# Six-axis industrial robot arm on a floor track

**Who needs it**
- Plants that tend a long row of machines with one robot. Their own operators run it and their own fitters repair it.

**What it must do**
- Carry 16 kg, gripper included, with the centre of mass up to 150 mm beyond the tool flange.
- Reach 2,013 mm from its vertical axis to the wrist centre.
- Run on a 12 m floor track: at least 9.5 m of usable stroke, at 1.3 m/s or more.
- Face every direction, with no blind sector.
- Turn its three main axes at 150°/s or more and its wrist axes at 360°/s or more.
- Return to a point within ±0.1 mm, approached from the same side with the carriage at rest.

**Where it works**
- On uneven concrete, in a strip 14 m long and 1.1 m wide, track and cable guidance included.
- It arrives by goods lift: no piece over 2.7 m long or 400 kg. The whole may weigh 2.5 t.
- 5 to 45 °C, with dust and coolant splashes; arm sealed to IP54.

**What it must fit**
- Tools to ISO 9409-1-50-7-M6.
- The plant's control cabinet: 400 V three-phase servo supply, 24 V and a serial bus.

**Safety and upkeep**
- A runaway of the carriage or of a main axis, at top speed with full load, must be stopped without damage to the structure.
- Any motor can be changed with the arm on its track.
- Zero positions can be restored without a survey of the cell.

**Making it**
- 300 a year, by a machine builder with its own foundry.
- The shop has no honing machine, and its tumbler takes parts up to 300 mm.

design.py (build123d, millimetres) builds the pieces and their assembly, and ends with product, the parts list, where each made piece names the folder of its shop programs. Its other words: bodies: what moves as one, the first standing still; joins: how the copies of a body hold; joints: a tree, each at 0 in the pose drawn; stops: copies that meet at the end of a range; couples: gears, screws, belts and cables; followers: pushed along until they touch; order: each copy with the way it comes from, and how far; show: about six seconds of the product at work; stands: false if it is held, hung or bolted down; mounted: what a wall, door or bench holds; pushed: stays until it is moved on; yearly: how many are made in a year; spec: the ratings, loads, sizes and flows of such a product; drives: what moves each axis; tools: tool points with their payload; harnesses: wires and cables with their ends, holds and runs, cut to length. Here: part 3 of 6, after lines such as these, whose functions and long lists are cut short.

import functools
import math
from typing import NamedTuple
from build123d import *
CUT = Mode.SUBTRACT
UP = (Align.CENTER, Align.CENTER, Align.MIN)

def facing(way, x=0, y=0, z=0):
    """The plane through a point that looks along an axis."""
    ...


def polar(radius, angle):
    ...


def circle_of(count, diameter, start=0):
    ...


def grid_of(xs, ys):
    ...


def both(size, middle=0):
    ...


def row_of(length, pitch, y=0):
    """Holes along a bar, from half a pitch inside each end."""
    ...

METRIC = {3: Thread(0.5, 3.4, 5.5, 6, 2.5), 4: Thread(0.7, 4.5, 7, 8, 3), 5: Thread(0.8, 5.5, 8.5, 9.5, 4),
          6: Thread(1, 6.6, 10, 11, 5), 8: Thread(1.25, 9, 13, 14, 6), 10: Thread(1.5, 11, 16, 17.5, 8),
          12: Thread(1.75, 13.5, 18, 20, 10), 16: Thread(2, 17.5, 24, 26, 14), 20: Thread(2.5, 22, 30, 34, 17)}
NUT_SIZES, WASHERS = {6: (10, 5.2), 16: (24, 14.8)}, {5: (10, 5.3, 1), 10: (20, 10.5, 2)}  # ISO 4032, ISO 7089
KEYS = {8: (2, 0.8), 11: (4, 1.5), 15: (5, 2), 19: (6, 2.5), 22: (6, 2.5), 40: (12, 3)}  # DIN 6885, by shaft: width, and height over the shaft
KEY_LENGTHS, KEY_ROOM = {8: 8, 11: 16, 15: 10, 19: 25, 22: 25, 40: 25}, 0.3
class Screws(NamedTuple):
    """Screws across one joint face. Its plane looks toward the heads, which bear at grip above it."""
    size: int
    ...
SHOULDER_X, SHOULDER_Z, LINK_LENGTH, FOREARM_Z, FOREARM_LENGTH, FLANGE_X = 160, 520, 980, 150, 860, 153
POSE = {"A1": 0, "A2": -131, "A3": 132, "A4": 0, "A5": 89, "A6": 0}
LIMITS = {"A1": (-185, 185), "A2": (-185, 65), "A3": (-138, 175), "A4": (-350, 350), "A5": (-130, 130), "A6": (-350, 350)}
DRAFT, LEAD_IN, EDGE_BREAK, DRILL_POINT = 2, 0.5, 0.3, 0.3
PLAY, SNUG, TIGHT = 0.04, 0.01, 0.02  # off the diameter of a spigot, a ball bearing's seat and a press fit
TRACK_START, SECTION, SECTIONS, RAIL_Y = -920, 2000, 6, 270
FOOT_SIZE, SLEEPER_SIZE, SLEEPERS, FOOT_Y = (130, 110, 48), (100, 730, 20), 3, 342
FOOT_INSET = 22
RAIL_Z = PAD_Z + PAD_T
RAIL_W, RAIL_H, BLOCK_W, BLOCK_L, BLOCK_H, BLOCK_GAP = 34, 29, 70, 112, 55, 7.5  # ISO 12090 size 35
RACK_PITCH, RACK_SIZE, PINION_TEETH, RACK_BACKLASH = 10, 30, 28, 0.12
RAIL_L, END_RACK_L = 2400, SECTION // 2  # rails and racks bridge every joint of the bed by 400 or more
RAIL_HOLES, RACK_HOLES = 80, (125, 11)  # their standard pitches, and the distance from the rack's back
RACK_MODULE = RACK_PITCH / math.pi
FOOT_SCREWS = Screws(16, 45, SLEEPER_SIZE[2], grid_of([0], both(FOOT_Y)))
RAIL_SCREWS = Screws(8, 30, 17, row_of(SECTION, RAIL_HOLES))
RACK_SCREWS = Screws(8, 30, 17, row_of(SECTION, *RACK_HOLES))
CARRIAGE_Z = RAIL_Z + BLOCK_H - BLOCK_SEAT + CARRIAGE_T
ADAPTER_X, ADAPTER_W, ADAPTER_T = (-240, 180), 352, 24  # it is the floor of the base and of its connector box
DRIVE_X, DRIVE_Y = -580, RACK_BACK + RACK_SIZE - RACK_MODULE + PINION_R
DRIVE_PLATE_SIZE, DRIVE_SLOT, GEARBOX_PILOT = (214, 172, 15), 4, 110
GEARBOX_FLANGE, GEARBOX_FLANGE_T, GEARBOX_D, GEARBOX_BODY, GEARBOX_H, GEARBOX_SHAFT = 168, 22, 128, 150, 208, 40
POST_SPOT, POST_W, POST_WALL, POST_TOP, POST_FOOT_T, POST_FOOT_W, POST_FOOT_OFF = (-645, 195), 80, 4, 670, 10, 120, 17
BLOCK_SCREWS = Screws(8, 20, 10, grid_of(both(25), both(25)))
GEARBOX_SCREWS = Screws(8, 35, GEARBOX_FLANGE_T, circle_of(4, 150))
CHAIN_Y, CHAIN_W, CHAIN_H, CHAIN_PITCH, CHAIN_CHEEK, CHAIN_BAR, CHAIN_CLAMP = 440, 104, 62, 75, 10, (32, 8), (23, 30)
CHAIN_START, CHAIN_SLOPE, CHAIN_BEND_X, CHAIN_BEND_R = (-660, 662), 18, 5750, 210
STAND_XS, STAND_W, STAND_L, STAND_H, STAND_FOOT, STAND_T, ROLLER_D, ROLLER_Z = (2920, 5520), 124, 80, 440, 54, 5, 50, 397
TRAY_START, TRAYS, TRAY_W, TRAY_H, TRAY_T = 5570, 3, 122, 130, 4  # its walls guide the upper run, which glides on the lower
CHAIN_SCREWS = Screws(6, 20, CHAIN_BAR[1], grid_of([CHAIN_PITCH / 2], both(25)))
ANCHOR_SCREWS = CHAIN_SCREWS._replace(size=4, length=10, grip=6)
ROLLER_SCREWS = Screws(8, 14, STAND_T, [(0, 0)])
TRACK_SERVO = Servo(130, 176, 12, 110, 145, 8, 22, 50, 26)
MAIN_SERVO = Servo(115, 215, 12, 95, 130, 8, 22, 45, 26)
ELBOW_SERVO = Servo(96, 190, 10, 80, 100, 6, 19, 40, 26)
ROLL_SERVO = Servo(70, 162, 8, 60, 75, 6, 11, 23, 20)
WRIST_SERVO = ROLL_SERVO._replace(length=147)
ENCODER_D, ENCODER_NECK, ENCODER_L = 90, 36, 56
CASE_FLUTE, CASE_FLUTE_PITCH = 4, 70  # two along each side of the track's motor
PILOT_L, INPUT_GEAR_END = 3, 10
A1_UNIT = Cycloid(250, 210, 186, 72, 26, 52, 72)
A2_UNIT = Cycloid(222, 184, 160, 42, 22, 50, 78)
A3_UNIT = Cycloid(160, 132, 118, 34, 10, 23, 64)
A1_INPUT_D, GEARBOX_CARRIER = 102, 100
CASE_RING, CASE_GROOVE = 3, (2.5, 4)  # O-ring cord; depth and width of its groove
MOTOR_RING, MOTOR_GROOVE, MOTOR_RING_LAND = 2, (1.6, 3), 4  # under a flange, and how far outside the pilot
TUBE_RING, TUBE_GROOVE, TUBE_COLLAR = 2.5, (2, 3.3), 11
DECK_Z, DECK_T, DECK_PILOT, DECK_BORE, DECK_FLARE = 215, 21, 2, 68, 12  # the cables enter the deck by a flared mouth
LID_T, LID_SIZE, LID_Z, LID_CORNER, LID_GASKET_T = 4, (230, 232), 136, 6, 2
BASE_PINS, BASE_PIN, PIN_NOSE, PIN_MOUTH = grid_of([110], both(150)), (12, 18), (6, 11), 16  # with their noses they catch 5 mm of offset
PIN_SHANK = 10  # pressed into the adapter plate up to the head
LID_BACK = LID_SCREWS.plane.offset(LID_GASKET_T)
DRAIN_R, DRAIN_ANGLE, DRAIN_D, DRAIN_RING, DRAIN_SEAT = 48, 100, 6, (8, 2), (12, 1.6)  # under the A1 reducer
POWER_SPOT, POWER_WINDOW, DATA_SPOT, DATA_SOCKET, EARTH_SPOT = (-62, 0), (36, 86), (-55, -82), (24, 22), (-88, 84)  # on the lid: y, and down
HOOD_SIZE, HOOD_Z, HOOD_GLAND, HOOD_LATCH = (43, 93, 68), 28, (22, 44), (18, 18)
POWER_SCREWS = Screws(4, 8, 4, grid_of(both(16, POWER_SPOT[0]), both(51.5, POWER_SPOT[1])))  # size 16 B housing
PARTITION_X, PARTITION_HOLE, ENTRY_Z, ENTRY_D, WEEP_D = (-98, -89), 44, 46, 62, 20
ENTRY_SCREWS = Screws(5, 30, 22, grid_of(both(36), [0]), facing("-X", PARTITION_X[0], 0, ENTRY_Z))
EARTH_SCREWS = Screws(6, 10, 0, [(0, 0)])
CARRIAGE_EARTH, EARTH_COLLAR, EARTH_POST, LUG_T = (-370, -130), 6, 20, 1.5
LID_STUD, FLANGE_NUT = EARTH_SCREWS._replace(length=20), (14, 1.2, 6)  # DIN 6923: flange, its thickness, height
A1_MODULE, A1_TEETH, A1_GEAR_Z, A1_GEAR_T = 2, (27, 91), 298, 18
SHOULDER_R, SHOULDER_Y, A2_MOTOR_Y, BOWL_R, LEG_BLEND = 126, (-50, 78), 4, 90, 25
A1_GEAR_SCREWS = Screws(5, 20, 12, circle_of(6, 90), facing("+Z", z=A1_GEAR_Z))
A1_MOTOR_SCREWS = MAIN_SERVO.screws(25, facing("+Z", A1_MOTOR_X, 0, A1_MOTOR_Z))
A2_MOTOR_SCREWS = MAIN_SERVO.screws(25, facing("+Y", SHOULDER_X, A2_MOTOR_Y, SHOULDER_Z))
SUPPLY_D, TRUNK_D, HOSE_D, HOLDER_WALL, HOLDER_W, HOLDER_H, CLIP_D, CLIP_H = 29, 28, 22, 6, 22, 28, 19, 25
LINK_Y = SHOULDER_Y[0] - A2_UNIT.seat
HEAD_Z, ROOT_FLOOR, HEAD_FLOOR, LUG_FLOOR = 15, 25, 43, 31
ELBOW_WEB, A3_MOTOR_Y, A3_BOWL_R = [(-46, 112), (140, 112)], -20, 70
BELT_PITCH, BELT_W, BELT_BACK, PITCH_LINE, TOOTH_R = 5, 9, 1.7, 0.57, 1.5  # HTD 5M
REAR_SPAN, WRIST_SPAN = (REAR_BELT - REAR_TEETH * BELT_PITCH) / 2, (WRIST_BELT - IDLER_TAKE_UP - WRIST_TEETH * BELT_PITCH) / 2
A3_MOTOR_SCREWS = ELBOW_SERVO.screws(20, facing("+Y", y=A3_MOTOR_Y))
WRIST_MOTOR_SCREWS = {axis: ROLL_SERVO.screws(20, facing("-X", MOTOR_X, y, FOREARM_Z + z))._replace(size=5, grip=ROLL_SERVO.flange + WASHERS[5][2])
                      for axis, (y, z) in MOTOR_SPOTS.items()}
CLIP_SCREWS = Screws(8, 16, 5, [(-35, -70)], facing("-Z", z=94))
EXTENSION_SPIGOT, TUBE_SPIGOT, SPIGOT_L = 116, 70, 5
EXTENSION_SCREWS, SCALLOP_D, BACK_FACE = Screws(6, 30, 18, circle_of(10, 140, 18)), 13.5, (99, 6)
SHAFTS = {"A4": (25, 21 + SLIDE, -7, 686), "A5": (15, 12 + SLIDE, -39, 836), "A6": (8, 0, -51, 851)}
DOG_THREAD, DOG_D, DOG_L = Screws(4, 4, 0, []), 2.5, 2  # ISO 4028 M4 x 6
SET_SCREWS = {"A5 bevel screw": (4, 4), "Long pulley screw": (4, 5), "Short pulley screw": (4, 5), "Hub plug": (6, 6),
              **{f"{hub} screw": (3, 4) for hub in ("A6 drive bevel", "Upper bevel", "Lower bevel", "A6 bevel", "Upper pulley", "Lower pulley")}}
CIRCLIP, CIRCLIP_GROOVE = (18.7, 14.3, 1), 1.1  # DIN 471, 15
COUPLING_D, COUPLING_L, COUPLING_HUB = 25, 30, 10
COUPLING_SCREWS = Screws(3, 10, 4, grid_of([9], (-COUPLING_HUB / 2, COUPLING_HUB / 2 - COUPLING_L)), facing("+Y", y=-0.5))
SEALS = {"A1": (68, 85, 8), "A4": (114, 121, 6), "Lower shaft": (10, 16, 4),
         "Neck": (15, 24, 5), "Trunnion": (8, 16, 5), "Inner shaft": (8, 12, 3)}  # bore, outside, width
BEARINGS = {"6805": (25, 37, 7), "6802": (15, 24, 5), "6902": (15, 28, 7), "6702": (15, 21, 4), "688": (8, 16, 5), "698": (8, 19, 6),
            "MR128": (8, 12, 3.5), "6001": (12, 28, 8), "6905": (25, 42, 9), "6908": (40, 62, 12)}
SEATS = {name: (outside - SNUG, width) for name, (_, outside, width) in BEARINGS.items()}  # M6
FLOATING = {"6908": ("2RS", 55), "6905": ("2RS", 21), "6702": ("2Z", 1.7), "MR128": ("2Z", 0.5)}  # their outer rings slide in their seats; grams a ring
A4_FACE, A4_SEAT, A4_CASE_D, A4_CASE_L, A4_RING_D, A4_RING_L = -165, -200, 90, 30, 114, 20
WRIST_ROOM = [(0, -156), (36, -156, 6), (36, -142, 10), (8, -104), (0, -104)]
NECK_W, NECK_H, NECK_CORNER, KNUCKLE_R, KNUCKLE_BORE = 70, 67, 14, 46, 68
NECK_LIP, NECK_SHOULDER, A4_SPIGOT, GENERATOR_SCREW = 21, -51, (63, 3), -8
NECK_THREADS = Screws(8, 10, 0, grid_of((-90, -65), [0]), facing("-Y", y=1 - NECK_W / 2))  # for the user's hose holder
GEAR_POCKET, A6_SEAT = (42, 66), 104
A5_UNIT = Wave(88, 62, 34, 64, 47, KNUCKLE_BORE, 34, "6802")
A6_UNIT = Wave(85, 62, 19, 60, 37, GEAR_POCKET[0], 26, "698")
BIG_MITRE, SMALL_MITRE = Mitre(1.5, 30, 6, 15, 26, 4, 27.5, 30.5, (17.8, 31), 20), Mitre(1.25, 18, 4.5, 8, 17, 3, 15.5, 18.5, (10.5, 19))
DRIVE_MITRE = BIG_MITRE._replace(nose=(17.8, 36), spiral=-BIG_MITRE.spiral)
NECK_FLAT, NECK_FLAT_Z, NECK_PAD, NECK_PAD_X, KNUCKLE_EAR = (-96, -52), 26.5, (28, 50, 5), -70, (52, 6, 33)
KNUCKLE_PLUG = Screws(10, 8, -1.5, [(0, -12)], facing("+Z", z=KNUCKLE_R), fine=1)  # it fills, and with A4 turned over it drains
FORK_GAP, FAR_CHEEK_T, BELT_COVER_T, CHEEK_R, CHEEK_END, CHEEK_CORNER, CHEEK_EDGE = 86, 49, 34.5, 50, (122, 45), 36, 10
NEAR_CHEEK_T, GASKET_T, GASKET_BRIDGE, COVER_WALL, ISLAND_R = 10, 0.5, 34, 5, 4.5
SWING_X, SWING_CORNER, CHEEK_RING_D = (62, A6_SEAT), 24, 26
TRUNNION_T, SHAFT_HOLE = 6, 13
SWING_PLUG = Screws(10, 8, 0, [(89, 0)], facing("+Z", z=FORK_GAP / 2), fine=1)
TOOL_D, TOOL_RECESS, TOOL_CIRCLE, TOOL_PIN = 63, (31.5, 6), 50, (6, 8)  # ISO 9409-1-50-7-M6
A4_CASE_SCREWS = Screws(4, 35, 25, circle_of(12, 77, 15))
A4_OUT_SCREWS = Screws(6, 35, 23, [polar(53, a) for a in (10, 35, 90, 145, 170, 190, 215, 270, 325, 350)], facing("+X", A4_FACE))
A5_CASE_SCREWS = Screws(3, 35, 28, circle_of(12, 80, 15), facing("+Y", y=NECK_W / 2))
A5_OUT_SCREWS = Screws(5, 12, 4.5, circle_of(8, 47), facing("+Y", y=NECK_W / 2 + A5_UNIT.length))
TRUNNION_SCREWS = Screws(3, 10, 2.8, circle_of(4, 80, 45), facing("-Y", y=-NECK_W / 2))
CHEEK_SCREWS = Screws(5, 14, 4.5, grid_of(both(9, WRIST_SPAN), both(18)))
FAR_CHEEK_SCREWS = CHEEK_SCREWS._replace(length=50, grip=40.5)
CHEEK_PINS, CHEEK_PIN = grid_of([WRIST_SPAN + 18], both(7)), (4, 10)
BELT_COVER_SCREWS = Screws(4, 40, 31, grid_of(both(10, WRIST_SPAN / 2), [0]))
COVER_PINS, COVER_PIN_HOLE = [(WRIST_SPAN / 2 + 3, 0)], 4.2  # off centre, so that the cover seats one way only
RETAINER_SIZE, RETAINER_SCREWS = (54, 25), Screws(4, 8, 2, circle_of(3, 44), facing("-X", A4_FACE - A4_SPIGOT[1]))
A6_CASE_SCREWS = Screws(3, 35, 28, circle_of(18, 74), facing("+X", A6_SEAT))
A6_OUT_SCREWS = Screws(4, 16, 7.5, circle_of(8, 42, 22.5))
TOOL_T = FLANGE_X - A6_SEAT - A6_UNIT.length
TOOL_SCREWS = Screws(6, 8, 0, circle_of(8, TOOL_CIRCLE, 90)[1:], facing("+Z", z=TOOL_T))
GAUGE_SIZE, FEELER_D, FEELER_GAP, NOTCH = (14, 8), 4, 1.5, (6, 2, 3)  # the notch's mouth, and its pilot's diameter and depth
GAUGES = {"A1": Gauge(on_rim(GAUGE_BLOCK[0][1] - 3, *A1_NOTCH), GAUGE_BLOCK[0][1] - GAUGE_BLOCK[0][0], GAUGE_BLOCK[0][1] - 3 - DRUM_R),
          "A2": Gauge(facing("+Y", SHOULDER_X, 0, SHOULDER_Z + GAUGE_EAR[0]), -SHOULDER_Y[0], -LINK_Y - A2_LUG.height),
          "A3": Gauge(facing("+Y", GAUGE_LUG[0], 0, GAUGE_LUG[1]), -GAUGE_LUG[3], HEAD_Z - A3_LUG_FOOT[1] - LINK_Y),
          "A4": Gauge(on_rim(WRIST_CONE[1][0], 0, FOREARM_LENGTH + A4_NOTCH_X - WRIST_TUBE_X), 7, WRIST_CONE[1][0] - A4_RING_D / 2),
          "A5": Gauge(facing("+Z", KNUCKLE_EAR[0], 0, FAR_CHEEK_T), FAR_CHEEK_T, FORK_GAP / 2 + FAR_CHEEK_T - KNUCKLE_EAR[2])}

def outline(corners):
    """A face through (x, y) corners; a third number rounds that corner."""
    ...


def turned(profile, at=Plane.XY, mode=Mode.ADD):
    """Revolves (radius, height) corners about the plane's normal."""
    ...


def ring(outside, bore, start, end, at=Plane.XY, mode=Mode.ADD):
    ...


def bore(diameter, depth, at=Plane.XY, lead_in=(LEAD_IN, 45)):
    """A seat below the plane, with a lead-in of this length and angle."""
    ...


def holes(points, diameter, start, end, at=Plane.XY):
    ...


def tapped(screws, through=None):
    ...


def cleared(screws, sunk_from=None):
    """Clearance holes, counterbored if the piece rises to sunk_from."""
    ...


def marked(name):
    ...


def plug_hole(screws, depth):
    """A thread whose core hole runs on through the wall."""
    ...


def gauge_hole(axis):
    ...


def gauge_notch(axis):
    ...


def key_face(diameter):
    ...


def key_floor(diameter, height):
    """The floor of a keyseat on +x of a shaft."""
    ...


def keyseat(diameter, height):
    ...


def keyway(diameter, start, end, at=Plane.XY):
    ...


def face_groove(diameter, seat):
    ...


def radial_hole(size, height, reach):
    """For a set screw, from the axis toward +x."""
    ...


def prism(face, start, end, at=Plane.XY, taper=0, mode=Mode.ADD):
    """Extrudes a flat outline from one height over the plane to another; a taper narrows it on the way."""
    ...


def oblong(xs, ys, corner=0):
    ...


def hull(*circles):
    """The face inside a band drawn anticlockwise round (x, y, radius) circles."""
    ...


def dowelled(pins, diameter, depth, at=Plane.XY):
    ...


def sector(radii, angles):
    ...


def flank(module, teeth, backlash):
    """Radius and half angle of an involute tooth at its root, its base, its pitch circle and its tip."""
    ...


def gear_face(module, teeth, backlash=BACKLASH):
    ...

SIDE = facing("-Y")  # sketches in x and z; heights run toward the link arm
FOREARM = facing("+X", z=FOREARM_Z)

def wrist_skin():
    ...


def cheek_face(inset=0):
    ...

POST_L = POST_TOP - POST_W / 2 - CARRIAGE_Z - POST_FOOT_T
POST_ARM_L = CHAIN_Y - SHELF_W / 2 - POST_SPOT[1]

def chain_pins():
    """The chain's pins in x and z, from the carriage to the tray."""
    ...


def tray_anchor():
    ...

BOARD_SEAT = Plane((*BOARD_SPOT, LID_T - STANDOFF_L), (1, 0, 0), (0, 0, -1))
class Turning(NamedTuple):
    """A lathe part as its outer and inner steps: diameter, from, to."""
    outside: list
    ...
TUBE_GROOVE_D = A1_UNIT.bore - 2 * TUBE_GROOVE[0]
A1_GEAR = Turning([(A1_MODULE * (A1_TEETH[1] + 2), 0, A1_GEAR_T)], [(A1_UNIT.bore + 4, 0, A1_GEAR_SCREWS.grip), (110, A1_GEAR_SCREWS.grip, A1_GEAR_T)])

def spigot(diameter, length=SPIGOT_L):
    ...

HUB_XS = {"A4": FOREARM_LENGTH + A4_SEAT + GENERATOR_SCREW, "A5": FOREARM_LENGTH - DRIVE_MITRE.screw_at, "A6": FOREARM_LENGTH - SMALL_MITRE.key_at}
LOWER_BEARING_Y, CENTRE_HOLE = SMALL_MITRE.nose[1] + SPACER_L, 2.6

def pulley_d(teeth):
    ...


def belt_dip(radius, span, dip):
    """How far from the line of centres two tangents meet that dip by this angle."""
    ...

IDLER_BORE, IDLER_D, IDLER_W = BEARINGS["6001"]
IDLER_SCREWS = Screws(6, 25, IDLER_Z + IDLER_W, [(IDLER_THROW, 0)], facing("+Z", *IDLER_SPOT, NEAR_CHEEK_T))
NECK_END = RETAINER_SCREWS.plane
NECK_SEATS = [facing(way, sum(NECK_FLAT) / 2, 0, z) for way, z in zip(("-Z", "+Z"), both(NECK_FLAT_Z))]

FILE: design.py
def make_wrist_body():
    with BuildPart() as body:
        add(wrist_skin())
        turned(WRIST_ROOM, facing("+X"), CUT)
        turned([(0, -A4_SPIGOT[1]), *spigot(*A4_SPIGOT), (0, 0)], A4_OUT_SCREWS.plane)
        for screws in (A5_CASE_SCREWS, TRUNNION_SCREWS):
            bore(KNUCKLE_BORE, NECK_W / 2, screws.plane)
            tapped(screws)
        bore(*SEATS["6902"], NECK_END)
        holes([(0, 0)], SEATS["6802"][0], A4_FACE, NECK_SHOULDER, facing("+X"))
        holes([(0, 0)], NECK_LIP, A4_FACE, 0, facing("+X"))
        cleared(A4_OUT_SCREWS)
        holes(A4_OUT_SCREWS.points, SCALLOP_D, A4_OUT_SCREWS.grip, -A4_FACE / 2, A4_OUT_SCREWS.plane)
        tapped(RETAINER_SCREWS)
        tapped(NECK_THREADS)
        for seat in NECK_SEATS:
            prism(oblong(both((NECK_FLAT[1] - NECK_FLAT[0]) / 2), both(NECK_W)), 0, NECK_H, seat, mode=CUT)
        tapped(KNUCKLE_PLUG, through=KNUCKLE_R - KNUCKLE_BORE / 2 + 1)
        gauge_notch("A5")
        marked("Wrist body")
    return body.part


def make_a5_stop_pad():
    with BuildPart() as pad:
        with BuildSketch():
            RectangleRounded(*NECK_PAD[:2], 3)
        extrude(amount=NECK_PAD[2])
    return pad.part


def make_bearing_retainer():
    with BuildPart() as retainer:
        ring(*RETAINER_SIZE, 0, RETAINER_SCREWS.grip)
        cleared(RETAINER_SCREWS.on(Plane.XY))
    return retainer.part


# The belt's 100 N put 160 N on the outer bearing of the upper cross shaft: 23,000 h at 2,000 rpm.
CROSS_SEAT, CROSS_W = SEATS["698"]
TRUNNION_IN, TRUNNION_OUT = SMALL_MITRE.nose[1] - NECK_W / 2, (FORK_GAP - NECK_W) / 2 + NEAR_CHEEK_T
TRUNNION = Turning([(24, TRUNNION_IN, -4), (KNUCKLE_BORE - PLAY, -4, 0), (A5_UNIT.case, 0, TRUNNION_T), (28.5, TRUNNION_T, TRUNNION_OUT - 7), (25, TRUNNION_OUT - 7, TRUNNION_OUT)],
                   [(CROSS_SEAT, TRUNNION_IN, TRUNNION_IN + CROSS_W), (SHAFT_HOLE, TRUNNION_IN + CROSS_W, 5),
                    (SEALS["Trunnion"][1], 5, TRUNNION_OUT - CROSS_W), (CROSS_SEAT, TRUNNION_OUT - CROSS_W, TRUNNION_OUT)])


def make_trunnion():
    with BuildPart() as trunnion:
        turned(TRUNNION.profile())
        cleared(TRUNNION_SCREWS.on(Plane.XY), sunk_from=TRUNNION_T)
    return trunnion.part


NEAR_SIDE, FAR_SIDE = facing("-Y", y=-FORK_GAP / 2), facing("+Y", y=FORK_GAP / 2)
NEAR_AXLE, FAR_AXLE = (side.shift_origin(side.from_local_coords((WRIST_SPAN, 0))) for side in (NEAR_SIDE, FAR_SIDE))
LOWER_SEAL_Y = LOWER_BEARING_Y - SEALS["Lower shaft"][2] - 1


def swing_side():
    """Its back is a wedge, which passes the neck at both ends of A5."""
    back, front = SWING_X
    slope = math.radians(180 - LIMITS["A5"][1])
    ridge = (back * math.sin(slope) - NECK_H / 2 - 1) / math.cos(slope)
    shoulder = back + (FORK_GAP / 2 - ridge) / math.tan(slope)
    return [(back, -ridge), (shoulder, -FORK_GAP / 2), (front, -FORK_GAP / 2), (front, FORK_GAP / 2), (shoulder, FORK_GAP / 2), (back, ridge)]


def make_swing_housing():
    """A lip seal toward the belt and an O-ring under the far cheek keep the grease in its pocket."""
    with BuildPart() as housing:
        prism(oblong(both(FORK_GAP / 2), both(FORK_GAP / 2), SWING_CORNER), *SWING_X, facing("+X"))
        prism(outline(swing_side()), *both(FORK_GAP), SIDE, mode=Mode.INTERSECT)
        bore(GEAR_POCKET[0], A6_SEAT - GEAR_POCKET[1], A6_CASE_SCREWS.plane)
        holes([(WRIST_SPAN, 0)], SHAFT_HOLE, *both(FORK_GAP), SIDE)
        tapped(A6_CASE_SCREWS)
        marked("Swing housing")
        plug_hole(SWING_PLUG, FORK_GAP / 2)
        for side, axle in ((NEAR_SIDE, NEAR_AXLE), (FAR_SIDE, FAR_AXLE)):
            bore(CROSS_SEAT, FORK_GAP / 2 - LOWER_BEARING_Y, axle)
            tapped(CHEEK_SCREWS.on(side))
            holes(CHEEK_PINS, CHEEK_PIN[0], -CHEEK_PIN[1] / 2 - 1, 0, side)
        bore(SEALS["Lower shaft"][1], LOWER_BEARING_Y - LOWER_SEAL_Y, NEAR_AXLE.offset(LOWER_BEARING_Y - FORK_GAP / 2))
        face_groove(CHEEK_RING_D, FAR_AXLE)
    return housing.part


def make_near_cheek():
    seat, width = SEATS["6805"]
    top = facing("+Z", z=NEAR_CHEEK_T)
    with BuildPart() as cheek:
        prism(cheek_face(), 0, NEAR_CHEEK_T)
        bore(seat, width, top)
        holes([(0, 0)], seat - 4, 0, NEAR_CHEEK_T)
        holes([(WRIST_SPAN, 0)], SHAFT_HOLE, 0, NEAR_CHEEK_T)
        dowelled(CHEEK_PINS, CHEEK_PIN[0], NEAR_CHEEK_T)
        holes(COVER_PINS, CHEEK_PIN[0], 0, NEAR_CHEEK_T)
        cleared(CHEEK_SCREWS, sunk_from=NEAR_CHEEK_T)
        for screws in (BELT_COVER_SCREWS.on(top), IDLER_SCREWS):
            tapped(screws, through=NEAR_CHEEK_T)
    return cheek.part


A5_FLOOR = facing("+Z", z=NECK_W / 2 + A5_UNIT.length - FORK_GAP / 2)


def make_far_cheek():
    with BuildPart() as cheek:
        prism(cheek_face(), 0, FAR_CHEEK_T)
        fillet(cheek.edges().group_by(Axis.Z)[-1], CHEEK_EDGE)
        bore(A5_UNIT.case + 1, A5_FLOOR.origin.Z, facing("-Z"))
        bore(A5_UNIT.spigot, PILOT_L, facing("-Z", *A5_FLOOR.origin))
        cleared(A5_OUT_SCREWS.on(A5_FLOOR), sunk_from=FAR_CHEEK_T)
        cleared(FAR_CHEEK_SCREWS, sunk_from=FAR_CHEEK_T)
        dowelled(CHEEK_PINS, CHEEK_PIN[0], CHEEK_PIN[1] / 2 + 1)
        gauge_hole("A5")
        marked("Far cheek")
    return cheek.part


def cover_island():
    return hull(*[(x, y, ISLAND_R) for x, y in BELT_COVER_SCREWS.points])


def make_belt_cover():
    with BuildPart() as cover:
        prism(cheek_face(), 0, BELT_COVER_T)
        fillet(cover.edges().group_by(Axis.Z)[-1], CHEEK_EDGE)
        prism(cheek_face(COVER_WALL), 0, BELT_COVER_T - COVER_WALL, mode=CUT)
        prism(cover_island(), 0, BELT_COVER_T - COVER_WALL)
        cleared(BELT_COVER_SCREWS.on(facing("+Z", z=-GASKET_T)), sunk_from=FAR_CHEEK_T)
        holes(COVER_PINS, COVER_PIN_HOLE, 0, CHEEK_PIN[1] / 2 + 1)
    return cover.part


def make_cover_gasket():
    """A rim, and a tongue under the cover's island that both screws pass through."""
    with BuildPart() as gasket:
        prism(cheek_face(), 0, GASKET_T)
        prism(cheek_face(COVER_WALL), 0, GASKET_T, mode=CUT)
        prism(oblong(both(GASKET_BRIDGE / 2, WRIST_SPAN / 2), (COVER_WALL - CHEEK_R, 2 * ISLAND_R)), 0, GASKET_T)
        cleared(BELT_COVER_SCREWS)
        holes(COVER_PINS, COVER_PIN_HOLE, 0, GASKET_T)
    return gasket.part


TOOL_FLANGE = Turning([(TOOL_D, 0, TOOL_T)], [(A6_UNIT.spigot, 0, TOOL_T - TOOL_RECESS[1]), (TOOL_RECESS[0], TOOL_T - TOOL_RECESS[1], TOOL_T)])


def make_tool_flange():
    with BuildPart() as flange:
        turned(TOOL_FLANGE.profile())
        cleared(A6_OUT_SCREWS, sunk_from=TOOL_T)
        tapped(TOOL_SCREWS, through=TOOL_T)
        holes([(0, TOOL_CIRCLE / 2)], TOOL_PIN[0], TOOL_T - TOOL_PIN[1], TOOL_T)
    return flange.part


# ---- Bought: fasteners, bearings and seals
def key_socket(size, top, depth):
    prism(outline(circle_of(6, size / math.cos(math.pi / 6))), top - depth, top, mode=CUT)


def shank(size, length):
    return [(0, -length), (size * 0.4, -length), (size / 2, size * 0.1 - length), (size / 2, 0)]


def make_cap_screw(screws):
    size, head = screws.size, METRIC[screws.size].head / 2
    with BuildPart() as screw:
        turned([*shank(size, screws.length), (head, 0), (head, size * 0.9), (head - size * 0.1, size), (0, size)])
        key_socket(METRIC[size].key, size, size * 0.55)
    return screw.part


def make_button_screw(screws):
    size = screws.size
    head, key = {4: (7.6, 2.5), 5: (9.5, 3), 6: (10.5, 4), 8: (14, 5)}[size]  # ISO 7380
    with BuildPart() as screw:
        turned([*shank(size, screws.length), (head / 2, 0), (head * 0.45, size * 0.25), (head * 0.24, size * 0.55), (0, size * 0.55)])
        key_socket(key, size * 0.55, size * 0.35)
    return screw.part


@functools.cache
def make_set_screw(size, length):
    with BuildPart() as screw:
        turned([*shank(size, length), (0, 0)])
        key_socket(size / 2, 0, min(size, length) * 0.45)
    return screw.part


def make_dog_screw():
    with BuildPart() as screw:
        add(make_set_screw(DOG_THREAD.size, DOG_THREAD.length))
        ring(DOG_D - PLAY, 0, -DOG_THREAD.length - DOG_L, -DOG_THREAD.length)
    return screw.part


def make_nut(size):
    flats, height = NUT_SIZES[size]
    with BuildPart() as nut:
        with BuildSketch():
            RegularPolygon(flats / 2, 6, major_radius=False)
            Circle(size / 2, mode=CUT)
        extrude(amount=height)
    return nut.part


def make_flange_nut():
    flange, thickness, height = FLANGE_NUT
    with BuildPart() as nut:
        with BuildSketch():
            RegularPolygon(NUT_SIZES[EARTH_SCREWS.size][0] / 2, 6, major_radius=False)
        extrude(amount=height)
        Cylinder(flange / 2, thickness, align=UP)
        holes([(0, 0)], EARTH_SCREWS.size, 0, height)
    return nut.part


def make_key(diameter):
    with BuildPart() as key:
        prism(key_face(diameter), 0, KEYS[diameter][0])
    return key.part


def make_locating_pin(diamond=False):
    """A diamond pin bears only across the line of the two pins."""
    (diameter, length), (tip, nose) = BASE_PIN, PIN_NOSE
    with BuildPart() as pin:
        turned([*shank(PIN_SHANK + TIGHT, length), (diameter / 2, 0), (diameter / 2, length - nose), (tip / 2, length), (0, length)])
        for side in (-1, 1) * diamond:
            prism(outline([(-9, 0), (0, side * 5), (9, 0), (9, side * diameter), (-9, side * diameter)]), 0, length, mode=CUT)
    return pin.part


def make_coupling():
    """A metal bellows between two clamp hubs."""
    r, bellows = COUPLING_D / 2, (COUPLING_HUB, COUPLING_L - COUPLING_HUB)
    folds = [(r - 3 + 2.5 * (k % 2), z) for k, z in enumerate(range(bellows[0], bellows[1] + 1))]
    with BuildPart() as coupling:
        ring(COUPLING_D, ROLL_SERVO.shaft, 0, bellows[0])
        ring(COUPLING_D, SHAFTS["A6"][0], bellows[1], COUPLING_L)
        prism(oblong((0, r), both(0.5)), 0, COUPLING_L, mode=CUT)
        keyway(ROLL_SERVO.shaft, 0, COUPLING_HUB, Plane.XY.rotated((0, 0, 90)))
        turned([*folds, (r - 4, bellows[1]), (r - 4, bellows[0])])
        cleared(COUPLING_SCREWS, sunk_from=COUPLING_D)
        tapped(COUPLING_SCREWS, through=r)
    return coupling.part


def make_circlip():
    outside, inside, thickness = CIRCLIP
    with BuildPart() as circlip:
        prism(sector((inside / 2, outside / 2), both(165)), *both(thickness / 2))
    return circlip.part


def make_dowel(diameter, length):
    with BuildPart() as dowel:
        turned(Turning([(diameter, 0, length)]).profile())
    return dowel.part


def make_sleeve(outside, inside, length):
    with BuildPart() as sleeve:
        ring(outside, inside, 0, length)
    return sleeve.part


def ball_row(name, play=0):
    """The balls hold a floating outer ring endwise; they are drawn as a band round the inner ring"""
    inside, outside, width = BEARINGS[name]
    return *[inside + part * (outside - inside) + play for part in (0.6, 0.32)], *both((width + play) / 5, width / 2)


def make_inner_ring(name, play=0):
    inside, _, width = BEARINGS[name]
    with BuildPart() as inner:
        ring(ball_row(name)[1], inside + play, 0, width)
        if name in FLOATING:
            ring(*ball_row(name))
    return inner.part


def make_outer_ring(name):
    (_, outside, width), race = BEARINGS[name], ball_row(name, 0.1)
    with BuildPart() as outer:
        ring(outside, race[1], 0, width)
        if name in FLOATING:
            ring(*race, mode=CUT)
    return outer.part


def make_lip_seal(name):
    """Its open side, at z = 0, faces the oil."""
    inside, outside, width = SEALS[name]
    r, s, wall = inside / 2, outside / 2, min(1, (outside - inside) / 7)
    with BuildPart() as seal:
        turned([(s - wall, 0), (s, 0), (s, width), (r + wall / 2, width), (r, 2 * wall), (r, wall), (r + 1.2 * wall, wall),
                (r + 1.5 * wall, width - 1.2 * wall), (s - wall, width - 1.2 * wall)])
    return seal.part


O_RINGS = {**{f"A{k} case O-ring": (unit.spigot - 2 * CASE_GROOVE[0], CASE_RING) for k, unit in enumerate((A1_UNIT, A2_UNIT, A3_UNIT), 1)},
           **{f"A{k} motor O-ring": (motor.pilot + 2 * MOTOR_RING_LAND - MOTOR_RING, MOTOR_RING)
              for k, motor in enumerate((MAIN_SERVO, MAIN_SERVO, ELBOW_SERVO), 1)},
           "Tube O-ring": (TUBE_GROOVE_D, TUBE_RING), "Drain O-ring": DRAIN_RING, "Cheek O-ring": (CHEEK_RING_D - MOTOR_RING, MOTOR_RING)}


def make_o_ring(inside, cord):
    with BuildPart() as o_ring:
        Torus((inside + cord) / 2, cord / 2)
    return o_ring.part


def make_stud_part(screws, diameter, height):
    """A round buffer or gauge cartridge on its threaded stud."""
    with BuildPart() as part:
        turned([*shank(screws.size, screws.length), (diameter / 2, 0), (diameter / 2, height, diameter / 10), (0, height)])
    return part.part


def make_gauge_cartridge(axis):
    """A spring holds its feeler clear of the other link."""
    r, tip = FEELER_D / 2, FEELER_GAP - GAUGES[axis].reach
    with BuildPart() as cartridge:
        add(make_stud_part(GAUGES[axis].thread, *GAUGE_SIZE))
        turned([(0, tip), (r / 4, tip), (r, tip + r), (r, 0), (0, 0)])
    return cartridge.part


@functools.cache
def make_holder(inside=HOSE_D, height=HOLDER_H, threaded=False):
    """Its foot is tapped, or takes a screw through the opened ring."""
    with BuildPart() as holder:
        ring(19, 0, 0, height)
        ring(inside + 2 * HOLDER_WALL, 0, *both(HOLDER_W / 2), facing("+X", z=height))
        holes([(0, height)], inside, *both(HOLDER_W), facing("+X"))
        if threaded:
            holes([(0, 0)], HOLDER_THREAD.size, 0, HOLDER_THREAD.length)
        else:
            cleared(CLIP_SCREWS._replace(points=[(0, 0)], plane=Plane.XY))
            holes([(0, 0)], 15, CLIP_SCREWS.grip, 2 * height)
    return holder.part


HOLDER_THREAD = Screws(8, 9, 0, [(0, 0)], facing("-Z"))


@functools.cache
def make_belt(teeth, span, dip=0):
    """Its teeth are drawn on the two free spans."""
    r, count = pulley_d(teeth) / 2, int(span / BELT_PITCH) - 4
    offsets = [(k - (count - 1) / 2) * BELT_PITCH for k in range(count)]
    with BuildPart() as belt:
        with BuildSketch():
            for radius, mode in ((r + BELT_BACK, Mode.ADD), (r, CUT)):
                x, y = polar(radius, 90 - dip)
                under_idler = [(span / 2, belt_dip(radius, span, dip), IDLER_D / 2 + r + BELT_BACK - radius)] if dip else []
                add(outline([(x, y), (0, -radius), (span, -radius), (span - x, y), *under_idler]), mode=mode)
                with Locations((0, 0), (span, 0)):
                    Circle(radius, mode=mode)
            with Locations(*[(span / 2 + x, y) for x in offsets
                             for y in (0.5 - r, belt_dip(r, span, dip) + abs(x) * math.tan(math.radians(dip)) - 0.5)]):
                Circle(TOOTH_R)
        extrude(amount=BELT_W)
    return belt.part


# ---- Bought: motors, with the shaft toward -z
def sockets(motor):
    """Root, mouth and direction of the power socket and of the resolver socket."""
    side, rear = motor.frame / 2, motor.length - 16
    out = side + motor.socket / 2 + 3
    if motor is TRACK_SERVO:
        return [(Vector(0, 30, z), Vector(0, y, z), Vector(0, 1, 0)) for y, z in ((side + 24, rear - 30), (side + 6, rear + 32))]
    if motor.small:
        return [(Vector(x, out, rear + 11), Vector(x, out, rear - 14), Vector(0, 0, -1)) for x in both(12)]
    return [(Vector(-16, out, z), Vector(16, out, z), Vector(1, 0, 0)) for z in (rear - 40, rear - 4)]


def rotor_core(motor, gap=0.0):
    shaft_r, core_r = motor.shaft / 2 + gap, motor.frame / 4 + gap
    front, back = motor.flange + 12 - gap, motor.length * 0.62 + gap
    return [(shaft_r, -motor.shaft_length), (shaft_r, front), (core_r, front), (core_r, back), (shaft_r, back), (shaft_r, back + 16 - 2 * gap),
            (core_r, back + 16 - 2 * gap), (core_r, back + 22), (shaft_r, back + 22), (shaft_r, motor.length - 10 + gap),  # brake disc, resolver end
            (0, motor.length - 10 + gap), (0, -motor.shaft_length)]


@functools.cache
def make_stator(motor):
    half, flute = motor.frame / 2, motor.bolt_circle / math.sqrt(8) - METRIC[motor.bolt].sink / 2
    seam = motor.length * 0.84
    with BuildPart() as stator:
        prism(oblong(both(half), both(half), half / 6), 0, motor.length)
        chamfer(stator.edges().group_by(Axis.Z)[-1], 3)
        with BuildSketch(Plane.XY.offset(motor.flange)), GridLocations(2 * (flute + half), 2 * (flute + half), 2, 2):
            RectangleRounded(2 * half, 2 * half, METRIC[motor.bolt].sink / 2)
        extrude(amount=motor.length, mode=CUT)
        with BuildSketch(Plane.XY.offset(seam)):  # of the end cap
            Rectangle(motor.frame + 2, motor.frame + 2)
            Rectangle(motor.frame - 2, motor.frame - 2, mode=CUT)
        extrude(amount=1, mode=CUT)
        turned([(0, -PILOT_L), *spigot(motor.pilot, PILOT_L), (0, 0)])
        if motor is MAIN_SERVO:
            ring(34, 0, motor.length, motor.length + 20)  # cap over the shaft's end
        if motor is TRACK_SERVO:
            ring(ENCODER_D + 6, 0, motor.length, motor.length + ENCODER_NECK)
            with BuildSketch(Plane.XY.offset(motor.flange)), PolarLocations(half, 4), GridLocations(0, CASE_FLUTE_PITCH, 1, 2):
                Rectangle(CASE_FLUTE, CASE_FLUTE)
            extrude(amount=seam - motor.flange, mode=CUT)
        for root, mouth, way in sockets(motor):
            ring(motor.socket, 0, 0, (mouth - root).length, Plane(root, z_dir=way))
            if not way.Y:
                foot = root + way * motor.socket / 2
                ring(motor.socket - 4, 0, half - 2, root.Y, facing("+Y", foot.X, 0, foot.Z))
        turned(rotor_core(motor, 0.05), mode=CUT)
        cleared(motor.screws(0, Plane.XY))
    return stator.part


def key_of(diameter, start):
    width, height = KEYS[diameter]
    prism(oblong((0, diameter / 2 + height), both(width / 2)), start, start + KEY_LENGTHS[diameter])


# Each draws an input gear against the end of its motor's shaft; its head is sunk in the gear
MOTOR_FLANGES = {"A2": A2_MOTOR_Y - LINK_Y, "A3": A3_MOTOR_Y - LINK_Y + HEAD_Z}
DRAW_SCREWS = {motor: Screws(motor.bolt, 50, 38, [(0, 0)], facing("-Z", z=MOTOR_FLANGES[axis] - motor.shaft_length))
               for axis, motor in (("A2", MAIN_SERVO), ("A3", ELBOW_SERVO))}


def shaft_thread(motor):
    return DRAW_SCREWS[motor].on(facing("-Z", z=-motor.shaft_length))


@functools.cache
def make_rotor(motor):
    with BuildPart() as rotor:
        turned(rotor_core(motor))
        key_of(motor.shaft, -KEY_LENGTHS[motor.shaft] - (5 if motor.small else 9))
        if motor in DRAW_SCREWS:
            tapped(shaft_thread(motor))
    return rotor.part


def make_track_encoder():
    with BuildPart() as encoder:
        turned([(0, 0), (ENCODER_D / 2, 0), (ENCODER_D / 2, ENCODER_L - 12, 6), (ENCODER_D / 2 - 10, ENCODER_L - 10), (ENCODER_D / 2 - 12, ENCODER_L, 4), (0, ENCODER_L)])
    return encoder.part

# ---- Bought: reducers
def make_gearbox_flange():
    with BuildPart() as flange:
        turned([(0, -10), *spigot(GEARBOX_PILOT, 10), (GEARBOX_FLANGE / 2, 0), (GEARBOX_FLANGE / 2, GEARBOX_FLANGE_T), (0, GEARBOX_FLANGE_T)])
        holes([(0, 0)], GEARBOX_SHAFT + 0.1, -10, GEARBOX_FLANGE_T)
        cleared(GEARBOX_SCREWS)
    return flange.part


def make_gearbox_case():
    return make_sleeve(GEARBOX_D, GEARBOX_CARRIER + 0.1, GEARBOX_BODY - GEARBOX_FLANGE_T)


TRACK_MOTOR_SCREWS = TRACK_SERVO.screws(25, facing("+Z", z=GEARBOX_H))


def make_gearbox_adapter():
    with BuildPart() as adapter:
        ring(GEARBOX_D + 6, 0, GEARBOX_BODY, GEARBOX_BODY + 22)
        ring(GEARBOX_D - 6, 0, GEARBOX_BODY, GEARBOX_H)
        prism(oblong(*[both(TRACK_SERVO.frame / 2)] * 2, 12), GEARBOX_BODY + 26, GEARBOX_H)
        bore(TRACK_SERVO.pilot, PILOT_L + 1, TRACK_MOTOR_SCREWS.plane)
        holes([(0, 0)], GEARBOX_SHAFT + 0.1, GEARBOX_BODY, GEARBOX_H)
        tapped(TRACK_MOTOR_SCREWS)
    return adapter.part


PINION_DROP = RAIL_Z + 2 - CARRIAGE_Z - DRIVE_PLATE_SIZE[2]


def make_gearbox_output():
    with BuildPart() as carrier:
        ring(GEARBOX_SHAFT, 0, PINION_DROP, GEARBOX_FLANGE_T + 1)
        ring(GEARBOX_CARRIER, 0, GEARBOX_FLANGE_T + 0.05, GEARBOX_BODY - 0.05)
        holes([(0, 0)], GEARBOX_SHAFT + 0.1, GEARBOX_BODY - 50, GEARBOX_BODY)
        key_of(GEARBOX_SHAFT, PINION_DROP + 2)
    return carrier.part


def input_gear(diameter, start, flange_at, motor):
    """A sun gear whose shank takes the motor's keyed shaft."""
    with BuildPart() as sun:
        ring(diameter, 0, start, flange_at - PILOT_L - 2)
        bore(motor.shaft, motor.shaft_length - PILOT_L - 2, facing("+Z", z=flange_at - PILOT_L - 2))
        keyway(motor.shaft, flange_at - KEY_LENGTHS[motor.shaft] - 10, flange_at)
    return sun.part


def make_gearbox_input():
    return input_gear(GEARBOX_SHAFT, GEARBOX_BODY - 49.95, GEARBOX_H, TRACK_SERVO)


def make_cycloid_input(unit, motor, flange_at):
    with BuildPart() as sun:
        add(input_gear(unit.bore - 0.1, INPUT_GEAR_END, flange_at, motor))
        cleared(DRAW_SCREWS[motor], sunk_from=flange_at)
    return sun.part


def pin_ring(unit, gap=0.0):
    """The line on which case and output meet: two main bearings with the ring of pins between them."""
    r, low, high = (unit.output - PLAY) / 2 + gap, unit.length * 0.42 + gap, unit.length * 0.75 - gap
    return [(r, 3), (r, low), (r - 6, low), (r - 6, high), (r, high), (r, unit.length)]


def make_cycloid_case(unit, screws):
    r, groove = (unit.spigot - PLAY) / 2, unit.seat + 6
    with BuildPart() as case:
        turned([(r, 3), (r, unit.flange_from), (unit.flange / 2, unit.flange_from), (unit.flange / 2, unit.seat), (r, unit.seat),
                (r, unit.length - 1), (r - 1, unit.length), *pin_ring(unit, 0.05)[::-1]])
        ring(unit.flange, unit.spigot - 2 * CASE_GROOVE[0], *both(CASE_GROOVE[1] / 2, groove), mode=CUT)
        cleared(screws.on(facing("-Z", z=unit.seat)))
    return case.part


def make_cycloid_output(unit, screws):
    with BuildPart() as output:
        turned([(0, 0), ((unit.output - PLAY) / 2, 0), *pin_ring(unit)[1:], (0, unit.length)])
        if unit is A1_UNIT:
            holes([(0, 0)], unit.bore, 0, unit.length)
            holes([(0, 0)], A1_INPUT_D + 0.1, unit.length / 2, unit.length)
            holes([(0, 0)], A1_INPUT_D + 8.1, unit.length / 2, unit.length - 12)
            holes([polar(DRAIN_R, DRAIN_ANGLE)], DRAIN_D, 0, unit.length / 2)
        else:
            turned([(0, 1 - SPIGOT_L), *spigot(unit.output / 2, SPIGOT_L - 1), (0, 0)])
            holes([(0, 0)], unit.bore, INPUT_GEAR_END - 2, unit.length)
        tapped(screws.on(facing("-Z")))
    return output.part


A1_INPUT_TOP = facing("+Z", z=A1_GEAR_Z - DECK_Z)


def make_a1_input():
    top = A1_INPUT_TOP.origin.Z
    with BuildPart() as sleeve:
        ring(A1_INPUT_D, A1_UNIT.bore, A1_UNIT.length / 2 + 0.05, top)
        ring(A1_INPUT_D + 8, A1_UNIT.bore, A1_UNIT.length / 2 + 0.05, A1_UNIT.length - 12.05)
        ring(A1_GEAR.inside[0][0] - PLAY, A1_UNIT.bore, top, top + SPIGOT_L)
        tapped(A1_GEAR_SCREWS.on(A1_INPUT_TOP))
    return sleeve.part


def make_a4_case():
    with BuildPart() as spline:
        ring(A4_CASE_D - PLAY, A4_SPIGOT[0] + 3, 0, A4_CASE_L)
        cleared(A4_CASE_SCREWS, sunk_from=A4_CASE_L)
    return spline.part


A4_LENGTH = A4_FACE - A4_SEAT


def make_a4_output():
    with BuildPart() as hat:
        ring(A4_RING_D, A4_CASE_D + 0.06, A4_LENGTH - A4_RING_L, A4_LENGTH)
        ring(A4_RING_D, A4_SPIGOT[0], A4_CASE_L + 0.05, A4_LENGTH)
        ring(A4_SPIGOT[0] + 2.9, A4_SPIGOT[0], 2, A4_LENGTH)
        holes(A4_CASE_SCREWS.points, METRIC[A4_CASE_SCREWS.size].sink, A4_CASE_L, A4_LENGTH)
        tapped(A4_OUT_SCREWS.on(facing("+Z", z=A4_LENGTH)))
        gauge_notch("A4")
    return hat.part


def make_a4_input():
    with BuildPart() as generator:
        ring(A4_SPIGOT[0] - 0.1, SHAFTS["A4"][0] + PLAY, 2, 16)
        ring(38, SHAFTS["A4"][0] + PLAY, -14, 26)
        radial_hole(4, GENERATOR_SCREW, 20)
    return generator.part


# The input shafts of the A5 and A6 reducers run in two ball bearings: one in the case's end wall, one in the output.
INPUT_BEARINGS, GENERATOR_Z, REAR_BEARING_Z, CUP_ROOM = {"A5": A5_UNIT.bearing, "A6": A6_UNIT.bearing}, (2, 12), 20, 4


def input_bearing_heights(bearing):
    return GENERATOR_Z[0] - 1 - BEARINGS[bearing][2], REAR_BEARING_Z


def make_cup_case(unit, screws):
    with BuildPart() as case:
        ring(unit.case - PLAY, 0, 0, unit.length - 1)
        chamfer(case.edges().sort_by(Axis.Z)[-1], LEAD_IN)
        turned([(0, -PILOT_L), *spigot(unit.pilot, PILOT_L), (0, 0)])
        ring(BEARINGS[unit.bearing][1] + 8, 0, input_bearing_heights(unit.bearing)[0], 0)
        holes([(0, 0)], unit.cup + 0.1, GENERATOR_Z[0] - 0.5, GENERATOR_Z[1])
        holes([(0, 0)], unit.cup + CUP_ROOM, GENERATOR_Z[1], unit.cup_end + 0.05)
        holes([(0, 0)], unit.output + 0.1, unit.cup_end, unit.length)
        holes([(0, 0)], SEATS[unit.bearing][0], *both(unit.length))
        cleared(screws.on(Plane.XY), sunk_from=unit.length)
    return case.part


def make_cup_output(unit, screws):
    seat, width = SEATS[unit.bearing]
    with BuildPart() as cup:
        ring(unit.cup, unit.cup - 3, GENERATOR_Z[0], unit.cup_end)
        ring(unit.cup, 0, unit.cup_end - 1, unit.cup_end)
        ring(unit.output, 0, unit.cup_end, unit.length)
        ring(seat + 10, 0, REAR_BEARING_Z - 1, unit.length)
        holes([(0, 0)], seat, 0, REAR_BEARING_Z + width)
        holes([(0, 0)], seat - 3, 0, REAR_BEARING_Z + width + 1)
        ring(unit.spigot - PLAY, 0, unit.length, unit.length + PILOT_L - 0.5)
        tapped(screws.on(facing("+Z", z=unit.length)))
    return cup.part


def make_cup_input(unit, gear, apex):
    (front, rear), width = input_bearing_heights(unit.bearing), BEARINGS[unit.bearing][2]
    with BuildPart() as generator:
        ring(unit.cup - 3.1, 0, *GENERATOR_Z)
        ring(gear.bore, 0, gear.module * gear.teeth * 0.44 - apex, rear + width)
        ring(gear.nose[0], 0, front + width, rear)
        if gear.nose[1] - apex < front:
            ring(gear.nose[0], 0, gear.nose[1] - apex, front)  # a distance sleeve behind the gear
        keyseat(gear.bore, gear.key_at - apex)
    return generator.part


@functools.cache
def make_mitre(gear):
    cone = gear.module * gear.teeth / math.sqrt(2)
    side = [(r * math.cos(math.radians(a)) - cone, r * math.sin(math.radians(a))) for r, a in flank(gear.module, gear.teeth * math.sqrt(2), 0.1)]
    side[0] = (side[0][0] - 0.3, side[0][1])
    inner, root = 1 - gear.face / cone, 1.25 * gear.module

    def spot(height, across, share):
        return Vector((cone + height) / math.sqrt(2), across, (cone - height) / math.sqrt(2)) * share

    def section(share):
        twist = math.degrees(math.sqrt(2) * math.log(share) * math.tan(math.radians(gear.spiral)))
        return Wire.make_polygon([spot(h, -a, share) for h, a in side] + [spot(h, a, share) for h, a in side[::-1]]).rotate(Axis.Z, twist)

    toe, heel, r = spot(-root, 0, inner - 0.01), spot(-root, 0, 1.01), (gear.bore + PLAY * (gear is DRIVE_MITRE)) / 2
    with BuildPart() as mitre:
        turned([(r, toe.Z), (toe.X, toe.Z), (heel.X, heel.Z), (heel.X - 0.5, heel.Z + 0.5), (gear.hub / 2, heel.Z + 0.5), (gear.hub / 2, gear.back),
                (gear.nose[0] / 2, gear.back), (gear.nose[0] / 2, gear.nose[1]), (r, gear.nose[1])])
        with PolarLocations(0, gear.teeth, start_angle=90 / gear.teeth):
            add(Solid.make_loft([section(inner), section(1)], ruled=True))
        radial_hole(gear.screw, gear.screw_at, gear.hub)
        if gear is DRIVE_MITRE:
            holes([(0, 0)], SEATS["688"][0], 0, FOREARM_LENGTH - SHAFTS["A5"][3])
        else:
            keyway(gear.bore, 0, gear.nose[1])
    return mitre.part


# ---- Bought: track parts and plugs
FOOT_THREAD = FOOT_SCREWS._replace(points=[(0, 0)], plane=facing("+Z", z=FOOT_SIZE[2]))


def make_foot():
    length, width, height = FOOT_SIZE
    with BuildPart() as foot:
        with Locations((0, FOOT_INSET)):
            Box(length, width, height / 3, align=UP)
            Box(length - 30, width - 10, height, align=UP)
        tapped(FOOT_THREAD)
    return foot.part


def rail_face(gap=0.0):
    half = [(RAIL_W / 2 + gap, 0), (RAIL_W / 2 + gap, 9), (RAIL_W / 2 - 4 + gap, 13), (RAIL_W / 2 - 4 + gap, 17), (RAIL_W / 2 + gap, 21),
            (RAIL_W / 2 + gap, RAIL_H - 3), (RAIL_W / 2 - 3 + gap, RAIL_H + gap)]
    return outline(half + [(-y, z) for y, z in half[::-1]])


def make_rail():
    with BuildPart() as rail:
        prism(rail_face(), *both(RAIL_L / 2), facing("+X"))
        cleared(RAIL_SCREWS._replace(points=row_of(RAIL_L, RAIL_HOLES)), sunk_from=RAIL_H)
    return rail.part


def make_guide_block():
    with BuildPart() as block:
        prism(oblong(both(BLOCK_L / 2 - 16), both(BLOCK_W / 2)), BLOCK_GAP, BLOCK_H)
        prism(oblong(both(BLOCK_L / 2), both(BLOCK_W / 2 - 1)), BLOCK_GAP, BLOCK_H - 2)
        prism(rail_face(0.05), *both(BLOCK_L), facing("+X"), mode=CUT)
        tapped(BLOCK_SCREWS.on(facing("+Z", z=BLOCK_H)))
    return block.part


def make_rack(length):
    slope, depth = math.tan(math.radians(20)), 2.25 * RACK_MODULE
    tip = RACK_PITCH / 4 - RACK_MODULE * slope - 0.03
    tooth = [(-tip - depth * slope, RACK_SIZE - depth), (-tip, RACK_SIZE), (tip, RACK_SIZE), (tip + depth * slope, RACK_SIZE - depth)]
    start, end = both(length // 2)
    teeth = [(x + RACK_PITCH / 2 + u, y) for x in range(start, end, RACK_PITCH) for u, y in tooth]
    with BuildPart() as rack:
        prism(outline([(start, 0), (start, RACK_SIZE - depth), *teeth, (end, RACK_SIZE - depth), (end, 0)]), 0, RACK_SIZE)
        cleared(RACK_SCREWS._replace(points=row_of(length, *RACK_HOLES)), sunk_from=RACK_SIZE)
    return rack.part


def make_track_pinion():
    with BuildPart() as pinion:
        prism(gear_face(RACK_MODULE, PINION_TEETH, RACK_BACKLASH), 0, RACK_SIZE)
        ring(70, 0, RACK_SIZE, RACK_SIZE + 15)
        holes([(0, 0)], GEARBOX_SHAFT - 2 * TIGHT, 0, RACK_SIZE + 15)
        keyway(GEARBOX_SHAFT, 0, RACK_SIZE + 15)
    return pinion.part


def chain_links(pins, screws):
    links = [Pos(a) * Rot(0, 0, math.degrees(math.atan2(b.Y - a.Y, b.X - a.X))) for a, b in zip(pins, pins[1:])]
    half, bar = CHAIN_H / 2, both(CHAIN_BAR[0] / 2, CHAIN_PITCH / 2)
    corners = [(link, x, y) for link in links for x, y in ((0, half - 8), (9, half), (CHAIN_PITCH - 9, half))] + [(links[-1], CHAIN_PITCH, half - 8)]
    edge = [[(link * Pos(x, side * y)).position for link, x, y in corners] for side in (-1, 1)]
    with BuildPart() as chain:
        for y in both((CHAIN_W - CHAIN_CHEEK) / 2):
            prism(outline([(p.X, p.Y) for p in edge[0] + edge[1][::-1]]), *both(CHAIN_CHEEK / 2, y), SIDE)
        bars = [SIDE * link * oblong(bar, (side * (half - CHAIN_BAR[1]), side * half)) for link in links for side in (-1, 1)]
        extrude(bars, CHAIN_W / 2 - CHAIN_CHEEK, both=True)
        for y in both(CHAIN_W / 2):
            holes([(p.X, p.Y) for p in pins], 22, *both(2, y), SIDE)
        cleared(screws, sunk_from=CHAIN_H + 1)
    return chain.part


def strain_relief(seat):
    prism(oblong(CHAIN_CLAMP, both(CHAIN_W / 2 - CHAIN_CHEEK)), 1, CHAIN_H - 1, seat)


def make_energy_chain():
    """The links that follow the carriage, as one piece."""
    shelf = Plane(Pos(0, -CHAIN_Y, 0) * SHELF)
    with BuildPart() as chain:
        add(chain_links(chain_pins()[:-1], CHAIN_SCREWS.on(shelf)))
        strain_relief(shelf)
    return chain.part


def make_anchor_link():
    tray = Plane(Pos(TRAY_START, 0, 0) * tray_anchor().location)
    with BuildPart() as link:
        add(chain_links(chain_pins()[-2:], ANCHOR_SCREWS.on(tray)))
        strain_relief(tray)
    return link.part


ROLLER_ENDS = [ROLLER_SCREWS.on(facing(way, y=y)) for way, y in zip(("-Y", "+Y"), both(STAND_W / 2))]


def make_chain_roller():
    with BuildPart() as roller:
        ring(ROLLER_D, 0, *both(STAND_W / 2 - 2), SIDE)
        ring(15, 0, *both(STAND_W / 2), SIDE)
        for end in ROLLER_ENDS:
            tapped(end)
    return roller.part


def make_motor_socket():
    with BuildPart() as socket:
        prism(oblong(both(HOOD_SIZE[0] / 2), both(57), 4), 0, POWER_SCREWS.grip)
        prism(oblong(both(HOOD_SIZE[0] / 2), both(HOOD_SIZE[1] / 2), 4), 0, HOOD_Z)
        for y in both(HOOD_LATCH[0]):
            ring(6, 0, *both(HOOD_SIZE[0] / 2 + 0.7), facing("+X", 0, y, HOOD_Z - HOOD_LATCH[1]))
        prism(oblong(*[both(size / 2 - 1) for size in POWER_WINDOW], 3), -LID_T - 6, 0)
        cleared(POWER_SCREWS._replace(points=[(x - POWER_SPOT[0], y - POWER_SPOT[1]) for x, y in POWER_SCREWS.points]))
    return socket.part


def make_motor_plug():
    """A hood with its cable gland below and a locking lever on each side."""
    width, length, height = HOOD_SIZE
    with BuildPart() as hood:
        prism(outline([(-length / 2, 0), (length / 2, 0), (length / 2, height, 8), (-length / 2, height, 40)]), *both(width / 2), facing("+X"))
        ring(34, 0, 0, length / 2 + HOOD_GLAND[0], facing("+Y", z=HOOD_GLAND[1]))
        for side in (-1, 1):
            prism(oblong((side * width / 2, side * (width / 2 + 1)), both(28)), -24, 16)
        holes(grid_of(both(HOOD_LATCH[0]), [-HOOD_LATCH[1]]), 6.1, *both(width), facing("+X"))
    return hood.part


def make_base_gland():
    """Two halves on a gasket; they seal the harness and grip it against A1's twist."""
    (left, _), (right, _) = ENTRY_SCREWS.points
    with BuildPart() as gland:
        prism(hull((right, 0, 8), (0, 0, ENTRY_D / 2), (left, 0, 8), (0, 0, ENTRY_D / 2)), 0, ENTRY_SCREWS.grip)
        holes([(0, 0)], TRUNK_D, 0, ENTRY_SCREWS.grip)
        cleared(ENTRY_SCREWS.on(Plane.XY))
    return gland.part


def make_earth_stud(screws=EARTH_SCREWS):
    with BuildPart() as earth:
        ring(screws.size, 0, -screws.length, EARTH_POST)
        prism(outline(circle_of(6, 11.5)), 0, EARTH_COLLAR)
    return earth.part


def make_gland(thread, body, height, passage=0):
    with BuildPart() as gland:
        ring(thread.size, 0, -thread.length, 0)
        prism(outline(circle_of(6, body + 6)), 0, 5)
        turned([(0, 0), (body / 2, 0), (body / 2, height, 2), (0, height)])
        if passage:
            holes([(0, 0)], passage, -thread.length, height)
    return gland.part


# ---- Where the links stand. In these frames x runs along the track; SITE turns them into the hall's.
SITE = Rot(0, 0, 90)
CARRIAGE = Pos(0, 0, CARRIAGE_Z)
BASE = CARRIAGE * Pos(0, 0, ADAPTER_T)
COLUMN = BASE * Rot(0, 0, POSE["A1"])
UPPER = COLUMN * Pos(SHOULDER_X, 0, SHOULDER_Z) * Rot(0, POSE["A2"], 0)
LINK = UPPER * facing("-Y", y=LINK_Y).location
ARM = UPPER * Pos(LINK_LENGTH, 0, 0) * Rot(0, POSE["A3"], 0)
WRIST = ARM * Pos(FOREARM_LENGTH, 0, FOREARM_Z) * Rot(POSE["A4"], 0, 0)
SWING = WRIST * Rot(0, POSE["A5"], 0)
SHELF = Pos(CHAIN_START[0], CHAIN_Y, CHAIN_START[1]) * Rot(0, CHAIN_SLOPE, 0) * Pos(0, 0, -CHAIN_H / 2)
LID = BASE * LID_BACK.location
BOARD = LID * BOARD_SEAT.location
GEARBOX = CARRIAGE * Pos(DRIVE_X, DRIVE_Y, DRIVE_PLATE_SIZE[2])
POST = CARRIAGE * Pos(*POST_SPOT, POST_FOOT_T)
POST_ARM = POST * facing("-Y", 0, POST_ARM_L, POST_L).location * Rot(0, 0, 180)
REDUCER = {"A1": COLUMN * Pos(0, 0, DECK_Z),
           "A2": COLUMN * facing("+Y", SHOULDER_X, LINK_Y, SHOULDER_Z).location,
           "A3": ARM * facing("+Y", y=LINK_Y - HEAD_Z).location,
           "A4": ARM * FOREARM.offset(FOREARM_LENGTH + A4_SEAT).location,
           "A5": WRIST * A5_CASE_SCREWS.plane.location,
           "A6": SWING * A6_CASE_SCREWS.plane.location}
MOTOR = {"Track": (TRACK_SERVO, GEARBOX * TRACK_MOTOR_SCREWS.plane.location * Rot(0, 0, 90)),
         "A1": (MAIN_SERVO, COLUMN * A1_MOTOR_SCREWS.plane.location),
         "A2": (MAIN_SERVO, COLUMN * A2_MOTOR_SCREWS.plane.location * Rot(0, 0, 180)),
         "A3": (ELBOW_SERVO, ARM * A3_MOTOR_SCREWS.plane.location),
         **{axis: (ROLL_SERVO if axis == "A4" else WRIST_SERVO, ARM * WRIST_MOTOR_SCREWS[axis].plane.location) for axis in ("A4", "A5", "A6")}}
TOOL = REDUCER["A6"] * Rot(0, 0, POSE["A6"]) * Pos(0, 0, A6_UNIT.length)
NEAR_CHEEK, FAR_CHEEK = SWING * NEAR_SIDE.location, SWING * FAR_SIDE.location
LOWER = SWING * Pos(WRIST_SPAN, 0, 0)
IDLER = NEAR_CHEEK * IDLER_SCREWS.plane.location


def at(frame, way, x=0, y=0, z=0):
    return frame * facing(way, x, y, z).location


def on_forearm(x):
    return ARM * FOREARM.offset(x).location


def set_screw(name, hub, height, shaft_d):
    """It bears on the key, and only keeps the hub from sliding."""
    return {name: [at(hub, "+X", shaft_d / 2 + KEYS[shaft_d][1] + SET_SCREWS[name][1], 0, height)]}


def dog_screw(axis):
    return [at(on_forearm(HUB_XS[axis]), "+X", SHAFTS[axis][1] / 2 + DOG_L + DOG_THREAD.length)]


def key_in(shaft, diameter, height):
    return [shaft * key_floor(diameter, height).location]


def under(frame, screws, turn=0):
    """Where a holder stands that this screw draws against the wall."""
    return frame * screws.plane.location * Pos(*screws.points[0]) * Rot(180, 0, turn)


def on_seats(frame, screws, turns):
    return [place * Pos(0, 0, -screws.grip) * Rot(0, 0, turn) for place, turn in zip(screws.places(frame), turns)]


def washers(screws, frame):
    return [place * Pos(0, 0, -WASHERS[screws.size][2]) for place in screws.places(frame)]


def spread(screws, frames):
    return [place for frame in frames for place in screws.places(frame)]


FLOOR = Location()
SECTION_XS = [TRACK_START + SECTION * (k + 0.5) for k in range(SECTIONS)]
SLEEPER_XS = [TRACK_START + SECTION / SLEEPERS * (k + 0.5) for k in range(SECTIONS * SLEEPERS)]
SIDES = [(-1, Rot(0, 0, 0)), (1, Rot(0, 0, 180))]
SLEEPER_PLACES = [Pos(x, 0, FOOT_SIZE[2]) for x in SLEEPER_XS]
